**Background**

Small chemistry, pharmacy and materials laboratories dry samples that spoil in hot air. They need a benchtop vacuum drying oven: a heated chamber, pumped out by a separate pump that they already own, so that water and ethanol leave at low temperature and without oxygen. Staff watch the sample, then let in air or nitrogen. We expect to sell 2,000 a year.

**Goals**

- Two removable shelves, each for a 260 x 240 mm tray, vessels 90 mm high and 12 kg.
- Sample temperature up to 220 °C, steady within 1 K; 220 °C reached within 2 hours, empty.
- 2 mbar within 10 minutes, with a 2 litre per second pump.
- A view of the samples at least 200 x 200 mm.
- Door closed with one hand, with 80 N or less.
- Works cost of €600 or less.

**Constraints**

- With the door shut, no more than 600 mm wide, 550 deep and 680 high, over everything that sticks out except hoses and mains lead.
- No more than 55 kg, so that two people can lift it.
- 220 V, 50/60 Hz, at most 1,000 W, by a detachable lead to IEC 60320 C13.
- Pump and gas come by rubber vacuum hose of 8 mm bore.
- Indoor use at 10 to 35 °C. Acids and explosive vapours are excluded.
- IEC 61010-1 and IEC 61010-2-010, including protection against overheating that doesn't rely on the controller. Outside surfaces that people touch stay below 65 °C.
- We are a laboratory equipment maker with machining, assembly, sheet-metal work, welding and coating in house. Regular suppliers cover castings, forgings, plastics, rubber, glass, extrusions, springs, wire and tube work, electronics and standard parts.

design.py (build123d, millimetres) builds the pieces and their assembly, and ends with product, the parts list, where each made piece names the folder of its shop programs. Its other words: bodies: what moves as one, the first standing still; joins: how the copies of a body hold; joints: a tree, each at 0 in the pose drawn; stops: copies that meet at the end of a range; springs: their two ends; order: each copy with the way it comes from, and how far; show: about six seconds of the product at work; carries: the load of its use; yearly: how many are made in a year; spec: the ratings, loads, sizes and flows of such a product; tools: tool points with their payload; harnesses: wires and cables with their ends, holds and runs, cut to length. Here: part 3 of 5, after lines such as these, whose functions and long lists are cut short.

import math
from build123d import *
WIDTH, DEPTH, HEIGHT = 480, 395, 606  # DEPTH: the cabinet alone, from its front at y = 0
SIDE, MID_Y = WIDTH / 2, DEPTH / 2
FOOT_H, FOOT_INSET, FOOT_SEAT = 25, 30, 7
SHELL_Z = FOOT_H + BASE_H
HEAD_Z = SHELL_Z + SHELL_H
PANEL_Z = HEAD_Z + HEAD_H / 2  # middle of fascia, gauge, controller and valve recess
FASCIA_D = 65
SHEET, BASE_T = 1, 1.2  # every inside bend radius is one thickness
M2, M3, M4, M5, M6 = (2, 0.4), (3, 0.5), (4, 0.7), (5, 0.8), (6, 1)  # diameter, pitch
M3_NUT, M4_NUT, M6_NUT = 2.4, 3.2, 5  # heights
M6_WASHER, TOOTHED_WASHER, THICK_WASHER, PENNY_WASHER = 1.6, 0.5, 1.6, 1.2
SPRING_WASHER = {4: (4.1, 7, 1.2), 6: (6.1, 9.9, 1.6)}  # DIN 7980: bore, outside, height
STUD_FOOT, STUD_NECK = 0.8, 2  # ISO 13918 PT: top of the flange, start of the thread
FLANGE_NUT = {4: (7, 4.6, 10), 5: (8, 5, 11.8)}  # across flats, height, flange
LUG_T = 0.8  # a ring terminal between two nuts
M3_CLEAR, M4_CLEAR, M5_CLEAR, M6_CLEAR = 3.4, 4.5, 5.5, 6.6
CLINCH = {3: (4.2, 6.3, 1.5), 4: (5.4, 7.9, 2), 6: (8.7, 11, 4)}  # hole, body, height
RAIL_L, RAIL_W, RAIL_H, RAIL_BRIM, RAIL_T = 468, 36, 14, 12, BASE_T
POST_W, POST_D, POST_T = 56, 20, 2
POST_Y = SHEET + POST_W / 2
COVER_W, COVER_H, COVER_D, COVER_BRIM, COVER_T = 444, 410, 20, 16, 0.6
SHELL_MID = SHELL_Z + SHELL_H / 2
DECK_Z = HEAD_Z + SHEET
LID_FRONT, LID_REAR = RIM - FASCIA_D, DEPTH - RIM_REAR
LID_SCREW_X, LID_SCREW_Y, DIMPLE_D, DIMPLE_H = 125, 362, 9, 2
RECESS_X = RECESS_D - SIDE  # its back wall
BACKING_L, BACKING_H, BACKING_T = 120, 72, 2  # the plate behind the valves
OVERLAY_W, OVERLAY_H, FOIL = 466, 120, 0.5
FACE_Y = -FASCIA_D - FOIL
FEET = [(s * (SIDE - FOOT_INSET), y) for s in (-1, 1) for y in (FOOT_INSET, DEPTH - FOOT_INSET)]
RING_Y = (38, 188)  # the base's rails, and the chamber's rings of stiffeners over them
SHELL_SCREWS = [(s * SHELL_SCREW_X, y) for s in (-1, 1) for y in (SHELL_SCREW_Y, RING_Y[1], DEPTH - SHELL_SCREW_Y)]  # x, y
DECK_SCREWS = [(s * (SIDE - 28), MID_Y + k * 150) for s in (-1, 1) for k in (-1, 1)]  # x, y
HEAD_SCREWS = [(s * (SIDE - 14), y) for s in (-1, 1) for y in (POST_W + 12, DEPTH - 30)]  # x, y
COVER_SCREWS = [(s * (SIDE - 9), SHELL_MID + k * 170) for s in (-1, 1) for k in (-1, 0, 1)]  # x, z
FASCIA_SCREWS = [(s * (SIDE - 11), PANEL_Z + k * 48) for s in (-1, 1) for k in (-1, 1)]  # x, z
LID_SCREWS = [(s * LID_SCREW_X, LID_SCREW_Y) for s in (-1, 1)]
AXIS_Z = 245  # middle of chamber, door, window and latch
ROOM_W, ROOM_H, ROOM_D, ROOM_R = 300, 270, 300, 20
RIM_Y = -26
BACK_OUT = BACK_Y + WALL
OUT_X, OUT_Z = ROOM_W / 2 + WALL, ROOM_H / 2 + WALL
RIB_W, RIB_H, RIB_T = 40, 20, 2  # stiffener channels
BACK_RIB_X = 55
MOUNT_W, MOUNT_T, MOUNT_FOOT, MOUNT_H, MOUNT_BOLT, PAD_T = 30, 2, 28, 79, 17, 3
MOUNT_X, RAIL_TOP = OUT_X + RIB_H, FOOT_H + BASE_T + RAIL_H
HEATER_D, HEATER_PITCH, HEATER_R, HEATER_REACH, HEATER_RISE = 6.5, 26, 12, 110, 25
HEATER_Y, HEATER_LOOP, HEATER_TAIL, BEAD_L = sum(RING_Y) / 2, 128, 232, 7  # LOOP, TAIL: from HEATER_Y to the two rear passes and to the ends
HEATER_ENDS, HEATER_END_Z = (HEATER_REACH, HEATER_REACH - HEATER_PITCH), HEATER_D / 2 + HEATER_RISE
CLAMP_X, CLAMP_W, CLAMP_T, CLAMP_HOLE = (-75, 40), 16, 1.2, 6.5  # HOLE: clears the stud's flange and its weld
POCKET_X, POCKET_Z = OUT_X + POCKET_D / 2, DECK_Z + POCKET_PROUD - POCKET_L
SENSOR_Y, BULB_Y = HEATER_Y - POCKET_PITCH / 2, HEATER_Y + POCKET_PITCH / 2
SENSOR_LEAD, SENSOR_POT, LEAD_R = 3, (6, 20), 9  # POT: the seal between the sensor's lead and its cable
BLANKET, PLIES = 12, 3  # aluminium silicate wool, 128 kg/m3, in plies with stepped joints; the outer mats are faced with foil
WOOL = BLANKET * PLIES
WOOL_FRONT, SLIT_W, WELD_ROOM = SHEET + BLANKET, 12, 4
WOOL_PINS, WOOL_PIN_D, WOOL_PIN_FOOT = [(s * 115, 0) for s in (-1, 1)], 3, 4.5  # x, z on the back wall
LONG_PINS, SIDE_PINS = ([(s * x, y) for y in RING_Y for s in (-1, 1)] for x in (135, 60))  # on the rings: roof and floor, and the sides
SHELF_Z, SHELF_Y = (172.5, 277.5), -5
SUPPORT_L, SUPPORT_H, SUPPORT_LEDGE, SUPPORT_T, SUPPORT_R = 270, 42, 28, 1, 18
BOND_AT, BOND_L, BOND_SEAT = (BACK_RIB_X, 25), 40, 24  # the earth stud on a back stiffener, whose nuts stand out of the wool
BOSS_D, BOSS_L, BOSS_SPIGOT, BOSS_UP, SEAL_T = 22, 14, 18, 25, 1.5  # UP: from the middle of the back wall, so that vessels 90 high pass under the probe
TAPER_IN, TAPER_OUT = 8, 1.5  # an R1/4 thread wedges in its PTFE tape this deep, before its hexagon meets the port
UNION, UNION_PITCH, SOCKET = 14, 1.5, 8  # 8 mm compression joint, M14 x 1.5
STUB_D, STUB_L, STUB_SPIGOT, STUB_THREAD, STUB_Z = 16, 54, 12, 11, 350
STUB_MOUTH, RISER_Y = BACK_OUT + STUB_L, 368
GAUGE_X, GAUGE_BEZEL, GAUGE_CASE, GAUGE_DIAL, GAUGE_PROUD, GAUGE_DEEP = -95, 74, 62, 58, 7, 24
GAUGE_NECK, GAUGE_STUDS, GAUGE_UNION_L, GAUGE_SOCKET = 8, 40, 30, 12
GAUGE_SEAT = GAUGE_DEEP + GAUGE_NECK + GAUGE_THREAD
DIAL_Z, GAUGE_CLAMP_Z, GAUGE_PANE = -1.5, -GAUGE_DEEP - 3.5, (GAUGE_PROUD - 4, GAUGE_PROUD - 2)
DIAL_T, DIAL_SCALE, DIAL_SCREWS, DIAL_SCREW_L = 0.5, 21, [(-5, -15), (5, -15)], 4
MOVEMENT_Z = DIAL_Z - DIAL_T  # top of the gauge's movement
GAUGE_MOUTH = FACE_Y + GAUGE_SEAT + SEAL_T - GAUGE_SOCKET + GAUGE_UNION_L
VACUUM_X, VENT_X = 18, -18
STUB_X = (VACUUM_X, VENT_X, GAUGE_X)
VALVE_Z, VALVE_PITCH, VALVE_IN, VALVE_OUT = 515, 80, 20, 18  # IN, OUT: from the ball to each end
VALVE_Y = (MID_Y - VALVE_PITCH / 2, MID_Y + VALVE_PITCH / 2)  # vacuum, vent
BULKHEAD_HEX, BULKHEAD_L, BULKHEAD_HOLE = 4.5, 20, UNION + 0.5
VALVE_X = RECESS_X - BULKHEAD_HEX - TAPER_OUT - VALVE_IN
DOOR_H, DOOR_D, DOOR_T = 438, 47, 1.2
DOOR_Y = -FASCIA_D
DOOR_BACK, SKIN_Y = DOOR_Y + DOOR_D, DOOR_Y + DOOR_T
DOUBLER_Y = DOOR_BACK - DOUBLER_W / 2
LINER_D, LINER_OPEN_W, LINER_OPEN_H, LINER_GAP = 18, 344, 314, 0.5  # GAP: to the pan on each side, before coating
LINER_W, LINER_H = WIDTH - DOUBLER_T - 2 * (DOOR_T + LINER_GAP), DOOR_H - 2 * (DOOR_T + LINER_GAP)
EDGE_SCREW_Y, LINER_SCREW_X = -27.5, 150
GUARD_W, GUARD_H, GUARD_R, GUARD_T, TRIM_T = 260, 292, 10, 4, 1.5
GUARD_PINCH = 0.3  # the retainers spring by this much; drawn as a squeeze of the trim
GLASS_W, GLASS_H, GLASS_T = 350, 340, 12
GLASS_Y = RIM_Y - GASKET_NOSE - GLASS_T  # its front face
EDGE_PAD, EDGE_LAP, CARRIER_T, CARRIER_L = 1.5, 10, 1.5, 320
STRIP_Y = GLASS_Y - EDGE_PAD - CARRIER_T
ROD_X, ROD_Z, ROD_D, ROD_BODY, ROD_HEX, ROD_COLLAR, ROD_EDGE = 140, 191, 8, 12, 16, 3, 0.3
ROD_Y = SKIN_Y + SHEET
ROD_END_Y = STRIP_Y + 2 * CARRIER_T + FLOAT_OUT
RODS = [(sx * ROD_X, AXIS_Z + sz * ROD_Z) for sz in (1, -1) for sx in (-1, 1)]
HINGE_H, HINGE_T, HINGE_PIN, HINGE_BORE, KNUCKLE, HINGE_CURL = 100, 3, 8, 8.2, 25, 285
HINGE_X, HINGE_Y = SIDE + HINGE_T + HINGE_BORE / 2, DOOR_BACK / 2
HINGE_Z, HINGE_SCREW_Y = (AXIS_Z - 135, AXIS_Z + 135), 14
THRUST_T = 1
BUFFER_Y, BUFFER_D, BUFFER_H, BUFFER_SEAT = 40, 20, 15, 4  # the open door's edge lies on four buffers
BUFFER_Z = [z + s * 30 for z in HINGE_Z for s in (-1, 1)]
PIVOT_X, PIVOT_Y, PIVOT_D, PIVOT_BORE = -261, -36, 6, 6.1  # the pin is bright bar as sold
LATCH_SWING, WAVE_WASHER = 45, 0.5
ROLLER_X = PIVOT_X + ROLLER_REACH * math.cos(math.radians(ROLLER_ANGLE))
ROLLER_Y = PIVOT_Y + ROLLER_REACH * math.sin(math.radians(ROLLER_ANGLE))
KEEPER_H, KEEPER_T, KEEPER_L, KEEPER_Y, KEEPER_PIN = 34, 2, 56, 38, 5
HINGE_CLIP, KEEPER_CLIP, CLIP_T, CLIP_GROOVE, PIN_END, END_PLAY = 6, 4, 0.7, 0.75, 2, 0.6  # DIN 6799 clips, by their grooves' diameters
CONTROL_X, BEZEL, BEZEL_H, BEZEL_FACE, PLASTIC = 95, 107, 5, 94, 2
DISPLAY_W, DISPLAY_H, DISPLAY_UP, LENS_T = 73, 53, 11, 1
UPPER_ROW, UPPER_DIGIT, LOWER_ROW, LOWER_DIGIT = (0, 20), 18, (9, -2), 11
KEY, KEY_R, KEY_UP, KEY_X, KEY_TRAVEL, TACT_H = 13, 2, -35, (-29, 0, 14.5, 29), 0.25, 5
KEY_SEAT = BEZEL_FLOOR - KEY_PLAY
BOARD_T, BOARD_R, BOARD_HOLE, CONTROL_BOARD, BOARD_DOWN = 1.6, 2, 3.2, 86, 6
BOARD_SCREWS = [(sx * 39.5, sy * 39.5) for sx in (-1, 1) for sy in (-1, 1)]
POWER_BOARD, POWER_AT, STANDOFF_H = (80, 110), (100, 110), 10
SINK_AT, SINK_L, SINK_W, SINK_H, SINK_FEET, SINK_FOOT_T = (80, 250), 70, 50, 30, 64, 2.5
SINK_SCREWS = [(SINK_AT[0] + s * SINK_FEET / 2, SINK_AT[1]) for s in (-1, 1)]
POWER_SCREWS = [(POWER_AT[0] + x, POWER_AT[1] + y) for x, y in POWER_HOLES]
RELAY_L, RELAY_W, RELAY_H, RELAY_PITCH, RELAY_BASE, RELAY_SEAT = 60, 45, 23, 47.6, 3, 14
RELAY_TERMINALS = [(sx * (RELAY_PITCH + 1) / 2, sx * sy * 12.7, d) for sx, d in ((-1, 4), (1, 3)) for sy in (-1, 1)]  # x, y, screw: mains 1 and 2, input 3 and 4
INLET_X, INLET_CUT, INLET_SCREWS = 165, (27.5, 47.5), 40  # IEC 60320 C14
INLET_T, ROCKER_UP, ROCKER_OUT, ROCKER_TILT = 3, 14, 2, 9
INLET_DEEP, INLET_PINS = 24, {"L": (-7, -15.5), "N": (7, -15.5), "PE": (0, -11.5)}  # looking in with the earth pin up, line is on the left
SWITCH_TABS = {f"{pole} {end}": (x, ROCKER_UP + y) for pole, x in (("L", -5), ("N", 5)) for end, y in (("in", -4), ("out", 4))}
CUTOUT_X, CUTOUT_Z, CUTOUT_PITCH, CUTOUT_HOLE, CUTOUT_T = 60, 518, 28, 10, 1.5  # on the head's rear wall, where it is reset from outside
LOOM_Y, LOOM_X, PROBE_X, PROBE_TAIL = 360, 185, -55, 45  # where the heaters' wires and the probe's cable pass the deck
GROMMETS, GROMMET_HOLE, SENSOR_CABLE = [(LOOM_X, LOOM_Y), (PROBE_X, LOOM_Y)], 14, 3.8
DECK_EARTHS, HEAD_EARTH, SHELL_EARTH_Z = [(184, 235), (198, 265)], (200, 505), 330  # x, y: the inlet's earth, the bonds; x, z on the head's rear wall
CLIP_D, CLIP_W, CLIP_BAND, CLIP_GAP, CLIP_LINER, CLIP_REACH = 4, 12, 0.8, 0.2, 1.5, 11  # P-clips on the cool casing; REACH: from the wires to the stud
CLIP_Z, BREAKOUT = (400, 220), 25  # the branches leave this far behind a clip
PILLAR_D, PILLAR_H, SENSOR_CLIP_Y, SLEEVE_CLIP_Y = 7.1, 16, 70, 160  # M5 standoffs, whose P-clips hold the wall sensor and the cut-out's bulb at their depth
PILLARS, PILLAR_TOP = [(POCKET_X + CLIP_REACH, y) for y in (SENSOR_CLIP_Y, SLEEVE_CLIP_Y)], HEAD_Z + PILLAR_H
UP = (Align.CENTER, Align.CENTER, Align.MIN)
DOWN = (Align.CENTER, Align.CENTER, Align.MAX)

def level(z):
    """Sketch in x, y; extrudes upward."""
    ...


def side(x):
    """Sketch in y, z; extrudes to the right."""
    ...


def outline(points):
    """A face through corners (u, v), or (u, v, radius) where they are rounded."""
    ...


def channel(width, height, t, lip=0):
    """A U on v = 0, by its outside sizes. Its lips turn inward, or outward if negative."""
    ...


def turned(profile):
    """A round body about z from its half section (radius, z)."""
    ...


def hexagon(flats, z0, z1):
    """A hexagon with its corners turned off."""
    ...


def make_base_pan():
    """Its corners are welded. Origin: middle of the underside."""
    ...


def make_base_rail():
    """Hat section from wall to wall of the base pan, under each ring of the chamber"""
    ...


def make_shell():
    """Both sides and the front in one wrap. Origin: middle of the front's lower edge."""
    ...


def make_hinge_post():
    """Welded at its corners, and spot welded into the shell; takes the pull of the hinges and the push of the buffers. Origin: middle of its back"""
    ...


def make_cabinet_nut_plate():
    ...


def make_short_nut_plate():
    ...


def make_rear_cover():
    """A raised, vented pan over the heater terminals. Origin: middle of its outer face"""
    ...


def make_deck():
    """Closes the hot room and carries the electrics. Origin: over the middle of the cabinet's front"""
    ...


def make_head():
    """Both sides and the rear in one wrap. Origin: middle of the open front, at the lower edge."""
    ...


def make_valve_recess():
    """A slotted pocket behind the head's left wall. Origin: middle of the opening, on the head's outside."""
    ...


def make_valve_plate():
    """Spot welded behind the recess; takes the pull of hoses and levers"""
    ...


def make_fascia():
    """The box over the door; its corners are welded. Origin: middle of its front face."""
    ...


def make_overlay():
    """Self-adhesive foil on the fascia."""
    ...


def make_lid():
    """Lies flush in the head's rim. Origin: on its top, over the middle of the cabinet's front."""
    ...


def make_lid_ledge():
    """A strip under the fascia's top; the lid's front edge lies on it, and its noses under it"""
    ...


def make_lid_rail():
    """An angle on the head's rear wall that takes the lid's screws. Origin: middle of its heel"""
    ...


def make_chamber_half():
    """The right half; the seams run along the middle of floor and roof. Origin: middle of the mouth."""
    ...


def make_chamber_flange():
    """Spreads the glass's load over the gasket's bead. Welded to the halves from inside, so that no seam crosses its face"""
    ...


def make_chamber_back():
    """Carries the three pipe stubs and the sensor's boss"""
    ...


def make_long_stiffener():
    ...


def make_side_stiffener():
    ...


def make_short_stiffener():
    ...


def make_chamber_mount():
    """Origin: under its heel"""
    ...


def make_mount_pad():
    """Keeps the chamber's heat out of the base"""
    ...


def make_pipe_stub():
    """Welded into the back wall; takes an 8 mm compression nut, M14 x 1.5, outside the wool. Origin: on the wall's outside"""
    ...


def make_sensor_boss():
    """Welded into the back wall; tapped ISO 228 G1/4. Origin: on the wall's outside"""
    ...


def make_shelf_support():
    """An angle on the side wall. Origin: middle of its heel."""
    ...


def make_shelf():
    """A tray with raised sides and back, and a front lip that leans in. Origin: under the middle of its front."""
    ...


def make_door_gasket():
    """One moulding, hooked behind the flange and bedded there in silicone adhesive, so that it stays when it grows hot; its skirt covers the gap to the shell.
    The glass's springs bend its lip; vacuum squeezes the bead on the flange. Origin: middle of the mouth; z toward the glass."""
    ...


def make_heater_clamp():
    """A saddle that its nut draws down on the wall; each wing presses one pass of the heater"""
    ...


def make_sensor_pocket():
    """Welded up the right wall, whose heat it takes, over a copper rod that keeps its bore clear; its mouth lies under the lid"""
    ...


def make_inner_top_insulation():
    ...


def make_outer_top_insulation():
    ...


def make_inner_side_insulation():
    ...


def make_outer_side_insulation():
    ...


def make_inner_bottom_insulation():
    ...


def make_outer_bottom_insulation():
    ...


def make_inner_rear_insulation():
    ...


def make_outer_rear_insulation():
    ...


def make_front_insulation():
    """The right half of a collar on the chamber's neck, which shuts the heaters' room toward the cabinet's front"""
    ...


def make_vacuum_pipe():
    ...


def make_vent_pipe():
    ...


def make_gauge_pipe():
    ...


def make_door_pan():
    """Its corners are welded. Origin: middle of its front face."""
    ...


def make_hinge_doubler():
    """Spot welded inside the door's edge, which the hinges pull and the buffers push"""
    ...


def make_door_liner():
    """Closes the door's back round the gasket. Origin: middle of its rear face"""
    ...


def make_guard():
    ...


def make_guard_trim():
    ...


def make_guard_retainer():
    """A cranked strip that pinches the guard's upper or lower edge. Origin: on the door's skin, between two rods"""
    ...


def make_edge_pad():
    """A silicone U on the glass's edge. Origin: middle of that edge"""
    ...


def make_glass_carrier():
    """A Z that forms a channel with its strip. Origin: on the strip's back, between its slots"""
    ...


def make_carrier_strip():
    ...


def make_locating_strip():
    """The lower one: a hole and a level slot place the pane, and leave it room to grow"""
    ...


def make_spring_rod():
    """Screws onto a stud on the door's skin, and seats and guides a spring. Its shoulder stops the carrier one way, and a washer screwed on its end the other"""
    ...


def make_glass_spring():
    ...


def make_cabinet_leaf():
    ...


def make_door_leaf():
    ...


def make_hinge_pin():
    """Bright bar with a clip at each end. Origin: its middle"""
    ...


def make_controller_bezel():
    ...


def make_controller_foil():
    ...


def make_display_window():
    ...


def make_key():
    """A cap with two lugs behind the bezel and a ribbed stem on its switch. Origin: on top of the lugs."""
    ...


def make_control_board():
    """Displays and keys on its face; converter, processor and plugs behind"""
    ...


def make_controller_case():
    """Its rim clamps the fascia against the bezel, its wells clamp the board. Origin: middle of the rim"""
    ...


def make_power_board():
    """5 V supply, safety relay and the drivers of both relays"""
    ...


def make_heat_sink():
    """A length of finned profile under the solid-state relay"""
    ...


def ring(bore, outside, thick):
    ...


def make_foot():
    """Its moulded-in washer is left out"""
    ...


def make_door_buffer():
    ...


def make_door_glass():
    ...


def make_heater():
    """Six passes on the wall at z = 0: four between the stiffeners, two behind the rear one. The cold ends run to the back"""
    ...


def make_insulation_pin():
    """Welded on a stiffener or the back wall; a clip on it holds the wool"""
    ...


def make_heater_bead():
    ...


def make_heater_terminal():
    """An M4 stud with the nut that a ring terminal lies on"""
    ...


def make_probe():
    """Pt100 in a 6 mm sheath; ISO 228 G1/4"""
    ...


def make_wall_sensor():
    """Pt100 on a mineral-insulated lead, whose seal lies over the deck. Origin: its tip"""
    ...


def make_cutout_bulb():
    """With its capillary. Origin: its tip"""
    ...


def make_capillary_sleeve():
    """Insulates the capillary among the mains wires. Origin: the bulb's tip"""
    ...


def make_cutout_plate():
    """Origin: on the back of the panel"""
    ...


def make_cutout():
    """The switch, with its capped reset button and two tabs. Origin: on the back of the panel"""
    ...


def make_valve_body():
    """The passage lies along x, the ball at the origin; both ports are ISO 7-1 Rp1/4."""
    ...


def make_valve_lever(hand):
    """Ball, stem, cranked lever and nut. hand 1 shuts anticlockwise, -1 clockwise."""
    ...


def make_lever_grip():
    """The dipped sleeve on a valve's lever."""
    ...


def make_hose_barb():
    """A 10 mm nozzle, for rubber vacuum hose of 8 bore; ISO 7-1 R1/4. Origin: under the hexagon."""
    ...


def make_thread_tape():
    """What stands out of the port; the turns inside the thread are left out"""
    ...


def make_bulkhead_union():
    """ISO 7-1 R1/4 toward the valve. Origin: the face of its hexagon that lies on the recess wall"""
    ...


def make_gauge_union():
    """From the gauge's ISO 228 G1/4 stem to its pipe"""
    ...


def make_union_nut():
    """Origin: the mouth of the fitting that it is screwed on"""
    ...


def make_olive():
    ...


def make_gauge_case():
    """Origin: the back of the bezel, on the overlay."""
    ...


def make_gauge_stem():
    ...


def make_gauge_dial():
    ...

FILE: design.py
def make_dial_screw():
    with BuildPart() as screw:
        add(turned([(0, 0.9), (2, 0.9, 0.6), (2, 0), *shank(M2[0], DIAL_SCREW_L)]))
        with Locations((0, 0, 0.9)):
            Box(0.5, 4, 1, mode=Mode.SUBTRACT)
    return screw.part


def make_gauge_pointer():
    with BuildPart() as pointer:
        with BuildSketch(level(DIAL_Z + 1).rotated((0, 0, -45))):
            Circle(3)
            Polygon((-11, -2.8), (-4, -1.1), (24, -0.25), (24, 0.25), (-4, 1.1), (-11, 2.8), align=None)
        extrude(amount=0.5)
        Hole(0.75)
    return pointer.part


def make_gauge_arbor():
    """The movement's pinion, with the hub that carries the pointer."""
    shoulder = MOVEMENT_Z - 0.05  # behind the dial
    return turned([(0, shoulder - 3), (1.5, shoulder - 3), (1.5, shoulder), (0.75, shoulder), (0.75, DIAL_Z + 1.5), (1.8, DIAL_Z + 1.5), (1.8, DIAL_Z + 2.5, 0.7), (0, DIAL_Z + 2.5)])


def make_gauge_window():
    r, (back, face) = GAUGE_DIAL / 2 + 1, GAUGE_PANE
    return turned([(0, back), (r, back), (r, face), (0, face)])


def make_gauge_clamp():
    """The U that two nuts press against the back of the fascia"""
    with BuildPart() as clamp:
        extrude(Plane.XZ.shift_origin((0, 0, GAUGE_CLAMP_Z)) * channel(GAUGE_CASE + 9, -GAUGE_CLAMP_Z - FOIL - SHEET, 1.5), 14, both=True)
        Hole(10.5, GAUGE_CASE)
        with GridLocations(GAUGE_STUDS, 0, 2, 1):
            Hole(M4_CLEAR / 2, GAUGE_CASE)
    return clamp.part


def display_size(digit):
    return 4 * 0.85 * digit, 1.35 * digit


def make_display(digit):
    """Four seven-segment digits of that height, each with its point."""
    pitch, wide, bar = display_size(digit)[0] / 4, 0.5 * digit, 0.1 * digit
    with BuildPart() as display:
        Box(*display_size(digit), 8, align=UP)
        with BuildSketch(level(8)):
            with GridLocations(pitch, 0, 4, 1):
                with GridLocations(0, (digit - bar) / 2, 1, 3):
                    Rectangle(wide - 1.5 * bar, bar)
                with GridLocations(wide, (digit - bar) / 2, 2, 2):
                    Rectangle(bar, digit / 2 - 1.5 * bar)
                with Locations((wide / 2 + bar, (bar - digit) / 2)):
                    Circle(bar / 2)
        extrude(amount=-0.3, mode=Mode.SUBTRACT)
    return display.part


def make_key_switch():
    with BuildPart() as switch:
        Box(6, 6, 3.5, align=UP)
        with GridLocations(0, 4.5, 1, 2):
            Box(9, 0.7, 0.3, align=UP)
        with Locations((0, 0, 3.5)):
            Cylinder(1.85, 2 * (0.8 + KEY_TRAVEL), mode=Mode.SUBTRACT)
    return switch.part


def make_key_plunger():
    return turned([(0, 2.7), (1.75, 2.7), (1.75, TACT_H), (0, TACT_H)])


def make_relay_base():
    with BuildPart() as base:
        with BuildSketch():
            RectangleRounded(RELAY_L, RELAY_W, 2)
        extrude(amount=RELAY_BASE)
        with GridLocations(RELAY_PITCH, 0, 2, 1):
            Hole(M4_CLEAR / 2)
    return base.part


def make_relay():
    """The potted body: mains terminals at -x, control terminals at +x"""
    with BuildPart() as relay:
        with BuildSketch(level(RELAY_BASE)):
            RectangleRounded(RELAY_L - 1, RELAY_W - 1, 2)
            with GridLocations(RELAY_PITCH + 10, 0, 2, 1):
                SlotCenterToCenter(10, 10, mode=Mode.SUBTRACT)
        extrude(amount=RELAY_H - RELAY_BASE)
        with Locations(*[(x, y, RELAY_SEAT) for x, y, _ in RELAY_TERMINALS]):
            Box(12, 11, RELAY_H, align=UP, mode=Mode.SUBTRACT)
    return relay.part


def make_relay_terminals():
    """Four plates, each with its screw drawn down on a lug"""
    with BuildPart() as terminals:
        for x, y, d in RELAY_TERMINALS:
            with Locations((x, y, RELAY_SEAT)):
                Box(10, 9, 1, align=UP)
            add(Pos(x, y, RELAY_SEAT + 1 + LUG_T) * make_pan_screw(d, 1 + LUG_T))
    return terminals.part


def make_mains_inlet():
    """IEC 60320 C14 with fuse drawer and two-pole switch. Origin: middle of the cut-out, on the panel"""
    with BuildPart() as inlet:
        extrude(outline([(-15.5, -25.75, 2), (15.5, -25.75, 2), (25.4, 0, 5), (15.5, 25.75, 2), (-15.5, 25.75, 2), (-25.4, 0, 5)]), INLET_T)
        with BuildSketch():
            RectangleRounded(INLET_CUT[0] - 0.4, INLET_CUT[1] - 0.4, 2.3)
        extrude(amount=-INLET_DEEP)
        extrude(level(INLET_T) * outline([(-12.3, -21.8), (12.3, -21.8), (12.3, -10.2), (7.3, -5.2), (-7.3, -5.2), (-12.3, -10.2)]), -16.5, mode=Mode.SUBTRACT)
        with Locations(*[(x, y, -14) for x, y in INLET_PINS.values()]):
            Box(2, 4, 15.5, align=UP)
        with Locations(*[(x, y, -INLET_DEEP) for x, y in (INLET_PINS | SWITCH_TABS).values()]):
            Box(0.8, 4.8, 8, align=DOWN)
        with Locations((0, ROCKER_UP, INLET_T)):
            Box(19.2, 13, 18, mode=Mode.SUBTRACT)
        with Locations((-INLET_SCREWS / 2, 0, INLET_T), (INLET_SCREWS / 2, 0, INLET_T)):
            CounterSinkHole(M3_CLEAR / 2, 3.36, counter_sink_angle=90)
        with BuildSketch(level(INLET_T)):  # the fuse drawer
            Rectangle(24, 8)
            Rectangle(23, 7, mode=Mode.SUBTRACT)
        extrude(amount=-1.5, mode=Mode.SUBTRACT)
    return inlet.part


def make_mains_rocker():
    with BuildPart() as rocker:
        extrude(Plane.XZ * outline([(-8.8, 3.2), (0, 1.8), (8.8, 3.2), (8.2, -3), (-8.2, -3)]), 6.45, both=True)
    return rocker.part


def make_grommet():
    """Takes wires through the deck"""
    r = GROMMET_HOLE / 2
    return turned([(5, 2), (9, 2, 0.8), (9, 0), (r, 0), (r, -SHEET), (r + 0.7, -SHEET), (r - 0.5, -SHEET - 3), (5, -SHEET - 3)])


def make_wire_clip(d):
    """The band of a P-clip. The wires run along y over the origin"""
    loop, bend = d / 2 + CLIP_LINER + CLIP_BAND / 2, 1.5 + CLIP_BAND / 2
    middle, upper, end = loop + CLIP_BAND / 2, 1.5 * CLIP_BAND + CLIP_GAP, CLIP_REACH + CLIP_W / 2
    fall = math.degrees(math.asin((middle - upper - bend) / (loop + bend)))
    knee = (loop + bend) * math.cos(math.radians(fall))
    with BuildPart() as band:
        with BuildLine(Plane.XZ) as path:
            Line((end, CLIP_BAND / 2), (0, CLIP_BAND / 2))
            CenterArc((0, middle), loop, -90, -270 - fall)
            CenterArc((knee, upper + bend), bend, 180 - fall, 90 + fall)
            Line((knee, upper), (end, upper))
        with BuildSketch(side(end)):
            Rectangle(CLIP_W, CLIP_BAND, align=(Align.CENTER, Align.MIN))
        sweep(path=path.line)
        with Locations((CLIP_REACH, 0)):
            Hole(5.3 / 2)
        fillet(band.edges().filter_by(Axis.Z).group_by(Axis.X)[-1], 0.4 * CLIP_W)
    return band.part


def make_clip_liner(d):
    """The rubber channel on a P-clip's band"""
    with BuildPart() as liner:
        with BuildSketch(Plane.YZ):
            with Locations((0, CLIP_LINER / 2)):
                Rectangle(CLIP_W + 2.4, CLIP_LINER + 2 * CLIP_BAND)
            with Locations((0, CLIP_BAND / 2)):
                Rectangle(CLIP_W, CLIP_BAND, mode=Mode.SUBTRACT)
            Rectangle(CLIP_W - 4, 2 * CLIP_BAND, mode=Mode.SUBTRACT)
        revolve(axis=Axis((0, 0, d / 2 + CLIP_LINER + CLIP_BAND), (0, 1, 0)), revolution_arc=255)
    return liner.part


# ================================================================ standard parts
def shank(d, length):
    return [(d / 2, 0), (d / 2, 0.12 * d - length), (0.38 * d, -length), (0, -length)]


def make_pan_screw(d, length):
    """ISO 7045, and the tapping screw of that head."""
    head, high = {2.9: (5.5, 2.4), 3: (5.6, 2.4), 4: (8, 3.1), 5: (9.5, 3.7), 6: (12, 4.6)}[d]
    with BuildPart() as screw:
        add(turned([(0, high), (head / 2, high, 0.55 * high), (head / 2, 0), *shank(d, length)]))
        for plane in (Plane.XZ, Plane.YZ):
            extrude(plane * outline([(-0.55 * d, high), (0.55 * d, high), (0.15 * d, 0.3 * high), (-0.15 * d, 0.3 * high)]), 0.11 * d, both=True, mode=Mode.SUBTRACT)
    return screw.part


def socket_screw(profile, key, depth):
    with BuildPart() as screw:
        add(turned(profile))
        with BuildSketch(level(profile[0][1])):
            RegularPolygon(key / 2, 6, major_radius=False)
        extrude(amount=-depth, mode=Mode.SUBTRACT)
    return screw.part


def make_button_screw():
    """ISO 7380 M4 x 8."""
    return socket_screw([(0, 2.2), (2.3, 2.2, 2), (3.8, 0.5), (3.8, 0), *shank(4, 8)], 2.5, 1.3)


def make_countersunk_screw():
    """ISO 10642 M3 x 8."""
    return socket_screw([(0, 0), (3.36, 0), (1.5, -1.86), *shank(3, 8)[1:]], 2, 1.3)


def make_bolt(d, length, flats, high):
    """ISO 4017."""
    with BuildPart() as bolt:
        add(turned([(0, 0), *shank(d, length)]))
        add(hexagon(flats, 0, high))
    return bolt.part


def make_flange_nut(d):
    flats, high, flange = FLANGE_NUT[d]
    with BuildPart() as nut:
        add(hexagon(flats, 0, high))
        add(turned([(0, 0), (flange / 2, 0), (flange / 2, 0.2 * d), (d / 2, 0.45 * d), (0, 0.45 * d)]))
        Hole(d / 2)
    return nut.part


def make_nut(d, flats, high):
    with BuildPart() as nut:
        add(hexagon(flats, 0, high))
        Hole(d / 2)
    return nut.part


def make_clinch_nut(d):
    hole, body, high = CLINCH[d]
    return turned([(d / 2, -0.9), (hole / 2, -0.9), (hole / 2, 0), (body / 2, 0), (body / 2, high), (d / 2, high)])


def make_weld_stud(size, length):
    """ISO 13918 PT."""
    r, pitch = size[0] / 2, size[1]
    flange, neck = r + 0.75, r - pitch / 3
    return turned([(0, 0), (flange, 0), (flange, STUD_FOOT - 0.2), (flange - 0.2, STUD_FOOT), (neck, STUD_FOOT), (neck, STUD_NECK), (r, STUD_NECK),
                   (r, length - 0.4), (r - 0.4, length), (0, length)])


def make_spring_washer(d):
    """DIN 7980, pressed flat"""
    with BuildPart() as washer:
        add(ring(*SPRING_WASHER[d]))
        Box(7, 0.25, 7, rotation=(30, 0, 0), align=(Align.MIN, Align.CENTER, Align.CENTER), mode=Mode.SUBTRACT)
    return washer.part


def make_toothed_washer():
    """DIN 6798 A M4, pressed flat"""
    with BuildPart() as washer:
        add(ring(4.3, 8, TOOTHED_WASHER))
        with PolarLocations(4, 11):
            Box(2, 0.4, TOOTHED_WASHER, align=UP, mode=Mode.SUBTRACT)
    return washer.part


def make_clinch_stud():
    return turned([(0, 0), (2, 0), (2, 11.5), (1.5, 12), (0, 12)])


def make_e_clip(groove, outside):
    """DIN 6799, open toward +x."""
    with BuildPart() as clip:
        add(ring(groove, outside, CLIP_T))
        with Locations((outside / 2, 0, 0)):
            Box(outside, 0.84 * groove, 2 * CLIP_T, mode=Mode.SUBTRACT)
    return clip.part

# ================================================================ places
RIGHT, LEFT, REAR, FORE, ABOVE, BELOW = (1, 0, 0), (-1, 0, 0), (0, 1, 0), (0, -1, 0), (0, 0, 1), (0, 0, -1)


def facing(way, x, y, z):
    """A place whose z axis points that way; on a wall, its y axis points up."""
    return Plane((x, y, z), x_dir=RIGHT if way[2] else (-way[1], way[0], 0), z_dir=way).location


FLIP = Rot(180, 0, 0)
BOTH = (-1, 1)
CENTRE = Pos(0, 0, AXIS_Z)
WALLS = [CENTRE * Rot(0, 90 * k, 0) * Pos(0, 0, (OUT_Z, OUT_X)[k % 2]) for k in range(4)]  # roof, right, floor, left
UPPER_LOWER = [CENTRE * Rot(0, angle, 0) for angle in (0, 180)]
RIGHT_LEFT = [Rot(0, 0, angle) for angle in (0, 180)]
MOUNTS = [Pos(0, y, RAIL_TOP) * turn * Pos(MOUNT_X, 0, 0) for y in RING_Y for turn in RIGHT_LEFT]
HEATERS = [wall * Pos(0, HEATER_Y, 0) for wall in WALLS]
HEATER_TIPS = [at * facing(REAR, x, HEATER_TAIL, HEATER_END_Z) for at in HEATERS for x in HEATER_ENDS]
HEATER_STUDS = [at * Pos(x, y, 0) for at in HEATERS for x in CLAMP_X for y in (-HEATER_PITCH, HEATER_PITCH, HEATER_LOOP)]
PINS = [*[wall * Pos(x, y, RIB_H) for wall, pins in zip(WALLS, (LONG_PINS, SIDE_PINS) * 2) for x, y in pins], *[facing(REAR, x, BACK_OUT, AXIS_Z + z) for x, z in WOOL_PINS]]
INNER_PLY, *OUTER_PLIES = (Pos(0, 0, RIB_H + ply * BLANKET) for ply in range(PLIES))
STUBS = [facing(REAR, x, BACK_OUT, STUB_Z) for x in STUB_X]
BOSS = facing(REAR, 0, BACK_OUT, AXIS_Z + BOSS_UP)
CUTOUT = facing(REAR, CUTOUT_X, DEPTH - SHEET, CUTOUT_Z)
SENSOR, BULB = (Pos(POCKET_X, y, POCKET_Z) for y in (SENSOR_Y, BULB_Y))
SENSOR_CLIP, SLEEVE_CLIP = (Pos(POCKET_X, y, PILLAR_TOP) for _, y in PILLARS)
BOND = facing(REAR, BOND_AT[0], BACK_OUT + RIB_H, AXIS_Z + BOND_AT[1])
SHELL_BOND = facing(LEFT, SIDE - SHEET, LOOM_Y + CLIP_REACH, SHELL_EARTH_Z)
EARTH_STUDS = [Pos(x, y, HEAD_Z) for x, y in DECK_EARTHS] + [facing(FORE, HEAD_EARTH[0], DEPTH, HEAD_EARTH[1])]
EARTH_WASHERS = [at * Pos(0, 0, SHEET) for at in EARTH_STUDS] + [SHELL_BOND * Pos(0, 0, STUD_FOOT)]
EARTH_SEATS = [at * Pos(0, 0, SPRING_WASHER[4][2]) for at in EARTH_WASHERS]
MOUNT_SEATS = [at * Pos(MOUNT_BOLT, 0, PAD_T + MOUNT_T) for at in MOUNTS]
SHELL_SEATS = [facing(BELOW, x, y, SHELL_Z - BASE_T) for x, y in SHELL_SCREWS]
COVER_SEATS = [facing(REAR, x, DEPTH + COVER_T, z) for x, z in COVER_SCREWS]
FASCIA_SEATS = [facing(REAR, x, SHEET, z) for x, z in FASCIA_SCREWS]
LID_SEATS = [Pos(x, y, HEIGHT - DIMPLE_H) for x, y in LID_SCREWS]
ON_TEETH = Pos(0, 0, TOOTHED_WASHER)
CLIPS = [*[facing(LEFT, SIDE - SHEET, LOOM_Y, z) * Rot(0, 0, 180) for z in CLIP_Z], Pos(0, LOOM_Y, FOOT_H + BASE_T) * Rot(0, 0, 90), facing(RIGHT, SHEET - SIDE, LOOM_Y, CLIP_Z[1])]
VALVES = [Pos(VALVE_X, y, VALVE_Z) for y in VALVE_Y]
BULKHEADS = [facing(RIGHT, RECESS_X, y, VALVE_Z) for y in VALVE_Y]
PIPE_ENDS = [at * Pos(0, 0, STUB_L) for at in STUBS] + [at * Pos(0, 0, BULKHEAD_L) for at in BULKHEADS] + [facing(REAR, GAUGE_X, GAUGE_MOUTH, PANEL_Z)]
GAUGE = facing(FORE, GAUGE_X, FACE_Y, PANEL_Z)
CONTROL = facing(FORE, CONTROL_X, FACE_Y, PANEL_Z)
INLET = facing(REAR, INLET_X, DEPTH, PANEL_Z)
RELAY = Pos(*SINK_AT, DECK_Z + SINK_H) * Rot(0, 0, -90)
HINGES = [Pos(HINGE_X, HINGE_Y, z) for z in HINGE_Z]
PIVOT = Pos(PIVOT_X, PIVOT_Y, AXIS_Z)
ROLLER = Pos(ROLLER_X, ROLLER_Y, AXIS_Z)
UPRIGHT = Rot(0, 0, 90)
LINER_IN, POST_IN = SIDE - DOOR_T - LINER_GAP - SHEET, SIDE - SHEET - POST_T

if __name__ == "__main__":
    m3_screw, m4_screw, long_m4_screw, m5_screw, long_m5_screw, m6_screw, tapping_screw = (make_pan_screw(*size) for size in ((3, 6), (4, 8), (4, 12), (5, 12), (5, 16), (6, 16), (2.9, 9.5)))
    short_m4_screw, short_m5_screw, wave_washer, thread_tape = make_pan_screw(4, 6), make_pan_screw(5, 8), ring(6.4, 12, WAVE_WASHER), make_thread_tape()
    button_screw, countersunk_screw, m4_bolt, m6_bolt = make_button_screw(), make_countersunk_screw(), make_bolt(4, 8, 7, 2.8), make_bolt(6, 16, 10, 4)
    m3_nut, m4_nut, m6_nut, bulkhead_nut = make_nut(3, 5.5, M3_NUT), make_nut(4, 7, M4_NUT), make_nut(6, 10, M6_NUT), make_nut(UNION, 19, 4)
    m4_clinch_nut, m6_clinch_nut, clinch_stud, standoff = make_clinch_nut(4), make_clinch_nut(6), make_clinch_stud(), ring(3, CLINCH[3][0], STANDOFF_H)
    thick_washer, penny_washer, clip_standoff = ring(4.3, 12, THICK_WASHER), ring(4.3, 16, PENNY_WASHER), ring(5, PILLAR_D, PILLAR_H)
    m6_washer, thrust_washer, sealing_ring = ring(6.4, 12, M6_WASHER), ring(HINGE_BORE, 13, THRUST_T), ring(13.3, 18, SEAL_T)
    short_stud, long_stud, m5_stud, m6_stud = (make_weld_stud(*size) for size in ((M4, 10), (M4, 12), (M5, 10), (M6, 10)))
    m4_spring_washer, m6_spring_washer, toothed_washer = make_spring_washer(4), make_spring_washer(6), make_toothed_washer()
    base_rail, foot, door_buffer, cabinet_nut_plate, short_nut_plate = make_base_rail(), make_foot(), make_door_buffer(), make_cabinet_nut_plate(), make_short_nut_plate()
    grommet, wire_clip, clip_liner, m4_flange_nut, m5_flange_nut = make_grommet(), make_wire_clip(CLIP_D), make_clip_liner(CLIP_D), make_flange_nut(4), make_flange_nut(5)
    chamber_half, long_stiffener, side_stiffener, short_stiffener = make_chamber_half(), make_long_stiffener(), make_side_stiffener(), make_short_stiffener()
    chamber_mount, mount_pad, pipe_stub, shelf_support, shelf = make_chamber_mount(), make_mount_pad(), make_pipe_stub(), make_shelf_support(), make_shelf()
    heater, heater_bead, heater_terminal, heater_clamp, sensor_pocket = make_heater(), make_heater_bead(), make_heater_terminal(), make_heater_clamp(), make_sensor_pocket()
    outer_top_insulation, outer_bottom_insulation = make_outer_top_insulation(), make_outer_bottom_insulation()
    inner_side_insulation, outer_side_insulation = make_inner_side_insulation(), make_outer_side_insulation()
    front_insulation, inner_rear_insulation, insulation_pin, insulation_clip = make_front_insulation(), make_inner_rear_insulation(), make_insulation_pin(), ring(WOOL_PIN_D, 30, 0.4)
    valve_body, lever_grip, hose_barb, bulkhead_union, union_nut, olive = make_valve_body(), make_lever_grip(), make_hose_barb(), make_bulkhead_union(), make_union_nut(), make_olive()
    guard_retainer, spring_rod, glass_spring = make_guard_retainer(), make_spring_rod(), make_glass_spring()
    edge_pad, glass_carrier = make_edge_pad(), make_glass_carrier()
    cabinet_leaf, door_leaf, hinge_pin, hinge_clip = make_cabinet_leaf(), make_door_leaf(), make_hinge_pin(), make_e_clip(HINGE_CLIP, 12)
    key, key_switch, key_plunger, dial_screw = make_key(), make_key_switch(), make_key_plunger(), make_dial_screw()

    assembly = Compound(children=[
        # base and cabinet
        Pos(0, MID_Y, FOOT_H) * make_base_pan(),  # Base pan-1
        *[Pos(0, y, FOOT_H + BASE_T) * base_rail for y in RING_Y],  # Base rail
        *[at * facing(BELOW, MOUNT_BOLT, 0, -RAIL_T) * m6_clinch_nut for at in MOUNTS],  # Rail nut
        *[Pos(x, y, FOOT_H + BASE_T) * m6_clinch_nut for x, y in FEET],  # Foot nut
        *[Pos(x, y, FOOT_H) * foot for x, y in FEET],  # Foot
        *[facing(BELOW, x, y, FOOT_H - FOOT_SEAT) * m6_screw for x, y in FEET],  # Foot screw
        Pos(0, 0, SHELL_Z) * make_shell(),  # Shell-1
        *[Pos(x, y, SHELL_Z + SHEET) * m4_clinch_nut for x, y in SHELL_SCREWS],  # Shell lower nut
        *[facing(BELOW, x, y, HEAD_Z - SHEET) * m4_clinch_nut for x, y in DECK_SCREWS + HEAD_SCREWS],  # Shell upper nut
        *[facing(FORE, x, DEPTH - SHEET, z) * m4_clinch_nut for x, z in COVER_SCREWS],  # Shell rear nut
        facing(LEFT, SIDE - SHEET, POST_Y, SHELL_MID) * make_hinge_post(),  # Hinge post-1
        *[facing(LEFT, POST_IN, HINGE_SCREW_Y, z) * UPRIGHT * cabinet_nut_plate for z in HINGE_Z],  # Cabinet nut plate
        facing(RIGHT, SHEET - SIDE, KEEPER_Y, AXIS_Z) * short_nut_plate,  # Keeper nut plate-1
        *[at * toothed_washer for at in SHELL_SEATS],  # Shell washer
        *[at * ON_TEETH * m4_screw for at in SHELL_SEATS],  # Shell screw
        facing(FORE, 0, DEPTH + COVER_D, SHELL_MID) * make_rear_cover(),  # Rear cover-1
        *[at * toothed_washer for at in COVER_SEATS],  # Cover washer
        *[at * ON_TEETH * m4_screw for at in COVER_SEATS],  # Cover screw
        *[facing(LEFT, POST_IN, BUFFER_Y, z) * m4_clinch_nut for z in BUFFER_Z],  # Buffer nut
        *[facing(RIGHT, SIDE, BUFFER_Y, z) * door_buffer for z in BUFFER_Z],  # Door buffer
        *[facing(RIGHT, SIDE + BUFFER_SEAT, BUFFER_Y, z) * long_m4_screw for z in BUFFER_Z],  # Buffer screw
        # chamber
        *[at * Pos(0, RIM_Y, 0) * chamber_half for at in UPPER_LOWER],  # Chamber half
        facing(FORE, 0, BACK_OUT, AXIS_Z) * make_chamber_back(),  # Chamber back-1
        facing(REAR, 0, RIM_Y, AXIS_Z) * make_chamber_flange(),  # Chamber flange-1
        *[wall * Pos(0, y, 0) * long_stiffener for y in RING_Y for wall in WALLS[::2]],  # Long stiffener
        *[wall * Pos(0, y, 0) * side_stiffener for y in RING_Y for wall in WALLS[1::2]],  # Side stiffener
        *[facing(REAR, s * BACK_RIB_X, BACK_OUT, AXIS_Z) * UPRIGHT * short_stiffener for s in BOTH],  # Back stiffener
        *[at * Pos(0, 0, PAD_T) * chamber_mount for at in MOUNTS],  # Chamber mount
        *[at * mount_pad for at in MOUNTS],  # Mount pad
        *[at * m6_washer for at in MOUNT_SEATS],  # Mount washer
        *[at * Pos(0, 0, M6_WASHER) * m6_spring_washer for at in MOUNT_SEATS],  # Mount lock washer
        *[at * Pos(0, 0, M6_WASHER + SPRING_WASHER[6][2]) * m6_bolt for at in MOUNT_SEATS],  # Mount bolt
        *[at * pipe_stub for at in STUBS],  # Pipe stub
        BOSS * make_sensor_boss(),  # Sensor boss-1
        BOSS * Pos(0, 0, BOSS_L) * sealing_ring,  # Probe seal-1
        BOSS * Pos(0, 0, BOSS_L + SEAL_T) * make_probe(),  # Temperature probe-1
        *[Pos(0, SHELF_Y + SUPPORT_L / 2, z) * turn * Pos(ROOM_W / 2, 0, 0) * shelf_support for z in SHELF_Z for turn in RIGHT_LEFT],  # Shelf support
        *[Pos(0, SHELF_Y, z) * shelf for z in SHELF_Z],  # Shelf
        facing(FORE, 0, RIM_Y, AXIS_Z) * make_door_gasket(),  # Door gasket-1
        # heating
        *[at * heater for at in HEATERS],  # Heater
        *[at * heater_bead for at in HEATER_TIPS],  # Heater bead
        *[at * Pos(0, 0, BEAD_L) * heater_terminal for at in HEATER_TIPS],  # Heater terminal
        *[at * Pos(0, 0, BEAD_L + M4_NUT + LUG_T) * m4_nut for at in HEATER_TIPS],  # Terminal nut
        *[at * short_stud for at in HEATER_STUDS],  # Heater stud
        *[at * heater_clamp for at in HEATER_STUDS],  # Heater clamp
        *[at * Pos(0, 0, CLAMP_T) * thick_washer for at in HEATER_STUDS],  # Heater clamp washer
        *[at * Pos(0, 0, CLAMP_T + THICK_WASHER) * m4_nut for at in HEATER_STUDS],  # Heater clamp nut
        *[at * sensor_pocket for at in (SENSOR, BULB)],  # Sensor pocket
        SENSOR * make_wall_sensor(),  # Wall sensor-1
        BULB * make_cutout_bulb(),  # Cut-out bulb-1
        BULB * make_capillary_sleeve(),  # Capillary sleeve-1
        *[Pos(x, y, HEAD_Z) * clip_standoff for x, y in PILLARS],  # Clip standoff
        SENSOR_CLIP * make_wire_clip(SENSOR_POT[0]),  # Sensor clip-1
        SENSOR_CLIP * make_clip_liner(SENSOR_POT[0]),  # Sensor clip liner-1
        SLEEVE_CLIP * wire_clip,  # Capillary clip-1
        SLEEVE_CLIP * clip_liner,  # Capillary clip liner-1
        *[Pos(x, y, PILLAR_TOP + 2 * CLIP_BAND + CLIP_GAP) * short_m5_screw for x, y in PILLARS],  # Clip screw
        CUTOUT * make_cutout(),  # Thermal cut-out-1
        CUTOUT * make_cutout_plate(),  # Cut-out plate-1
        *[CUTOUT * Pos(0, s * CUTOUT_PITCH / 2, SHEET) * toothed_washer for s in BOTH],  # Cut-out washer
        *[CUTOUT * Pos(0, s * CUTOUT_PITCH / 2, SHEET) * ON_TEETH * short_m4_screw for s in BOTH],  # Cut-out screw
        WALLS[0] * INNER_PLY * make_inner_top_insulation(),  # Inner top insulation-1
        *[WALLS[0] * ply * outer_top_insulation for ply in OUTER_PLIES],  # Outer top insulation
        *[wall * INNER_PLY * inner_side_insulation for wall in WALLS[1::2]],  # Inner side insulation
        *[wall * ply * outer_side_insulation for wall in WALLS[1::2] for ply in OUTER_PLIES],  # Outer side insulation
        WALLS[2] * INNER_PLY * make_inner_bottom_insulation(),  # Inner bottom insulation-1
        *[WALLS[2] * ply * outer_bottom_insulation for ply in OUTER_PLIES],  # Outer bottom insulation
        *[facing(FORE, 0, BACK_OUT + ply * BLANKET, AXIS_Z) * inner_rear_insulation for ply in range(1, PLIES)],  # Inner rear insulation
        facing(FORE, 0, BACK_OUT + WOOL, AXIS_Z) * make_outer_rear_insulation(),  # Outer rear insulation-1
        *[at * facing(FORE, 0, WOOL_FRONT, 0) * front_insulation for at in UPPER_LOWER],  # Front insulation
        *[at * insulation_pin for at in PINS],  # Insulation pin
        *[at * Pos(0, 0, WOOL) * insulation_clip for at in PINS],  # Insulation clip
        # head
        Pos(0, 0, HEAD_Z) * make_deck(),  # Deck-1
        *[Pos(x, y, DECK_Z) * m4_screw for x, y in DECK_SCREWS],  # Deck screw
        Pos(0, 0, HEAD_Z) * make_head(),  # Head-1
        *[Pos(x, y, DECK_Z) * m4_bolt for x, y in HEAD_SCREWS],  # Head screw
        Pos(-SIDE, MID_Y, PANEL_Z) * make_valve_recess(),  # Valve recess-1
        facing(RIGHT, RECESS_X + SHEET, MID_Y, PANEL_Z) * make_valve_plate(),  # Valve plate-1
        Pos(0, DEPTH - SHEET, HEIGHT - DIMPLE_H - SHEET) * make_lid_rail(),  # Lid rail-1
        *[facing(BELOW, x, y, HEIGHT - DIMPLE_H - 2 * SHEET) * m4_clinch_nut for x, y in LID_SCREWS],  # Lid nut
        Pos(0, -FASCIA_D, PANEL_Z) * make_fascia(),  # Fascia-1
        *[facing(FORE, x, -SHEET, z) * m4_clinch_nut for x, z in FASCIA_SCREWS],  # Fascia nut
        *[at * toothed_washer for at in FASCIA_SEATS],  # Fascia washer
        *[at * ON_TEETH * m4_bolt for at in FASCIA_SEATS],  # Fascia screw
        Pos(0, LID_FRONT, HEIGHT - SHEET) * make_lid_ledge(),  # Lid ledge-1
        facing(FORE, 0, -FASCIA_D, PANEL_Z) * make_overlay(),  # Overlay-1
        Pos(0, 0, HEIGHT) * make_lid(),  # Lid-1
        *[at * toothed_washer for at in LID_SEATS],  # Lid washer
        *[at * ON_TEETH * button_screw for at in LID_SEATS],  # Lid screw
        # plumbing
        Pos(VACUUM_X, STUB_MOUTH - SOCKET, STUB_Z) * make_vacuum_pipe(),  # Vacuum pipe-1
        Pos(VENT_X, STUB_MOUTH - SOCKET, STUB_Z) * make_vent_pipe(),  # Vent pipe-1
        Pos(GAUGE_X, STUB_MOUTH - SOCKET, STUB_Z) * make_gauge_pipe(),  # Gauge pipe-1
        *[at * union_nut for at in PIPE_ENDS],  # Union nut
        *[at * olive for at in PIPE_ENDS],  # Olive
        *[at * bulkhead_union for at in BULKHEADS],  # Bulkhead union
        *[at * Pos(0, 0, SHEET + BACKING_T) * bulkhead_nut for at in BULKHEADS],  # Bulkhead nut
        *[at * valve_body for at in VALVES],  # Valve body
        VALVES[0] * make_valve_lever(1),  # Vacuum lever-1
        VALVES[1] * make_valve_lever(-1),  # Vent lever-1
        *[at * lever_grip for at in VALVES],  # Lever grip
        *[at * facing(LEFT, -VALVE_OUT - TAPER_OUT, 0, 0) * hose_barb for at in VALVES],  # Hose barb
        *[at * facing(way, x, 0, 0) * thread_tape for way, x in ((LEFT, -VALVE_OUT), (RIGHT, VALVE_IN)) for at in VALVES],  # Thread tape
        GAUGE * make_gauge_case(),  # Gauge case-1
        GAUGE * make_gauge_stem(),  # Gauge stem-1
        GAUGE * make_gauge_dial(),  # Gauge dial-1
        *[GAUGE * Pos(x, y, DIAL_Z) * dial_screw for x, y in DIAL_SCREWS],  # Dial screw
        GAUGE * make_gauge_pointer(),  # Gauge pointer-1
        GAUGE * make_gauge_arbor(),  # Gauge arbor-1
        GAUGE * make_gauge_window(),  # Gauge window-1
        GAUGE * make_gauge_clamp(),  # Gauge clamp-1
        *[GAUGE * facing(BELOW, s * GAUGE_STUDS / 2, 0, GAUGE_CLAMP_Z) * m4_nut for s in BOTH],  # Gauge nut
        GAUGE * facing(BELOW, 0, 0, -GAUGE_SEAT) * ring(5.2, 9.5, SEAL_T),  # Gauge seal-1
        facing(REAR, GAUGE_X, GAUGE_MOUTH - GAUGE_UNION_L, PANEL_Z) * make_gauge_union(),  # Gauge union-1
        # electrics
        CONTROL * make_controller_bezel(),  # Controller bezel-1
        CONTROL * Pos(0, DISPLAY_UP, BEZEL_H - FOIL - LENS_T) * make_display_window(),  # Display window-1
        CONTROL * Pos(0, 0, BEZEL_H - FOIL) * make_controller_foil(),  # Controller foil-1
        CONTROL * Pos(KEY_X[0], KEY_UP, KEY_SEAT) * key,  # Set key-1
        *[CONTROL * Pos(x, KEY_UP, KEY_SEAT) * key for x in KEY_X[1:]],  # Arrow key
        CONTROL * Pos(0, 0, -BOARD_DOWN - BOARD_T) * make_control_board(),  # Control board-1
        *[CONTROL * Pos(x, KEY_UP, -BOARD_DOWN) * key_switch for x in KEY_X],  # Key switch
        *[CONTROL * Pos(x, KEY_UP, -BOARD_DOWN) * key_plunger for x in KEY_X],  # Key plunger
        CONTROL * Pos(*UPPER_ROW, -BOARD_DOWN) * make_display(UPPER_DIGIT),  # Upper display-1
        CONTROL * Pos(*LOWER_ROW, -BOARD_DOWN) * make_display(LOWER_DIGIT),  # Lower display-1
        CONTROL * Pos(0, 0, -FOIL - SHEET) * make_controller_case(),  # Controller case-1
        *[CONTROL * facing(BELOW, x, y, -BOARD_DOWN - BOARD_T - PLASTIC) * tapping_screw for x, y in BOARD_SCREWS],  # Controller screw
        *[Pos(x, y, HEAD_Z) * standoff for x, y in POWER_SCREWS],  # Standoff
        Pos(*POWER_AT, HEAD_Z + STANDOFF_H) * make_power_board(),  # Power board-1
        *[Pos(x, y, HEAD_Z + STANDOFF_H + BOARD_T) * m3_screw for x, y in POWER_SCREWS],  # Power board screw
        Pos(*SINK_AT, DECK_Z) * make_heat_sink(),  # Heat sink-1
        *[facing(BELOW, x, y, HEAD_Z) * m4_clinch_nut for x, y in SINK_SCREWS],  # Sink nut
        *[Pos(x, y, DECK_Z + SINK_FOOT_T) * m4_screw for x, y in SINK_SCREWS],  # Sink screw
        RELAY * make_relay_base(),  # Relay base-1
        RELAY * make_relay(),  # Solid-state relay-1
        RELAY * make_relay_terminals(),  # Relay terminals-1
        *[RELAY * Pos(s * RELAY_PITCH / 2, 0, RELAY_BASE) * m4_screw for s in BOTH],  # Relay screw
        INLET * make_mains_inlet(),  # Mains inlet-1
        INLET * Pos(0, ROCKER_UP, ROCKER_OUT) * Rot(0, -ROCKER_TILT, 0) * make_mains_rocker(),  # Mains rocker-1
        *[INLET * Pos(s * INLET_SCREWS / 2, 0, INLET_T) * countersunk_screw for s in BOTH],  # Inlet screw
        *[INLET * facing(BELOW, s * INLET_SCREWS / 2, 0, -SHEET) * m3_nut for s in BOTH],  # Inlet nut
        # earthing, and what holds the wires
        *[at * clinch_stud for at in EARTH_STUDS],  # Earth stud
        SHELL_BOND * long_stud,  # Shell earth stud-1
        BOND * make_weld_stud(M6, BOND_L),  # Chamber earth stud-1
        *[BOND * Pos(0, 0, BOND_SEAT + z) * m6_nut for z in (0, M6_NUT + LUG_T)],  # Chamber earth nut
        *[at * m4_spring_washer for at in EARTH_WASHERS],  # Earth washer
        *[at * m4_nut for at in EARTH_SEATS],  # Earth nut
        *[at * Pos(0, 0, M4_NUT + LUG_T) * m4_flange_nut for at in EARTH_SEATS],  # Earth lock nut

        *[Pos(x, y, DECK_Z) * grommet for x, y in GROMMETS],  # Grommet
        *[at * Pos(CLIP_REACH, 0, 0) * m5_stud for at in CLIPS],  # Clip stud
        *[at * Pos(0, 0, STUD_FOOT) * wire_clip for at in CLIPS],  # Wire clip
        *[at * Pos(0, 0, STUD_FOOT) * clip_liner for at in CLIPS],  # Clip liner
        *[at * Pos(CLIP_REACH, 0, STUD_FOOT + 2 * CLIP_BAND + CLIP_GAP) * m5_flange_nut for at in CLIPS],  # Clip nut
        # door
        Pos(0, DOOR_Y, AXIS_Z) * make_door_pan(),  # Door pan-1
        facing(LEFT, SIDE - DOOR_T, DOUBLER_Y, AXIS_Z) * make_hinge_doubler(),  # Hinge doubler-1
        *[facing(REAR, x, SKIN_Y, z) * m6_stud for x, z in RODS],  # Door stud
        facing(REAR, 0, SKIN_Y, AXIS_Z) * make_guard_trim(),  # Guard trim-1
        facing(REAR, 0, SKIN_Y + TRIM_T - GUARD_PINCH, AXIS_Z) * make_guard(),  # Guard-1
        *[at * Pos(0, SKIN_Y, ROD_Z) * guard_retainer for at in UPPER_LOWER],  # Guard retainer
        *[facing(REAR, x, ROD_Y, z) * spring_rod for x, z in RODS],  # Spring rod
        *[facing(REAR, x, ROD_Y + ROD_COLLAR, z) * glass_spring for x, z in RODS],  # Glass spring
        UPPER_LOWER[0] * facing(FORE, 0, STRIP_Y, ROD_Z) * make_carrier_strip(),  # Carrier strip-1
        UPPER_LOWER[1] * facing(FORE, 0, STRIP_Y, ROD_Z) * make_locating_strip(),  # Locating strip-1
        *[at * Pos(0, STRIP_Y + CARRIER_T, ROD_Z) * glass_carrier for at in UPPER_LOWER],  # Glass carrier
        *[at * Pos(0, GLASS_Y + GLASS_T / 2, GLASS_H / 2) * edge_pad for at in UPPER_LOWER],  # Edge pad
        facing(FORE, 0, GLASS_Y, AXIS_Z) * make_door_glass(),  # Door glass-1
        *[facing(REAR, x, ROD_END_Y, z) * penny_washer for x, z in RODS],  # Rod washer
        *[facing(REAR, x, ROD_END_Y + PENNY_WASHER, z) * m4_screw for x, z in RODS],  # Rod screw
        Pos(0, DOOR_BACK, AXIS_Z) * make_door_liner(),  # Door liner-1
        *[at * facing(BELOW, s * LINER_SCREW_X, EDGE_SCREW_Y, LINER_H / 2 - SHEET) * m4_clinch_nut for at in UPPER_LOWER for s in BOTH],  # Liner nut
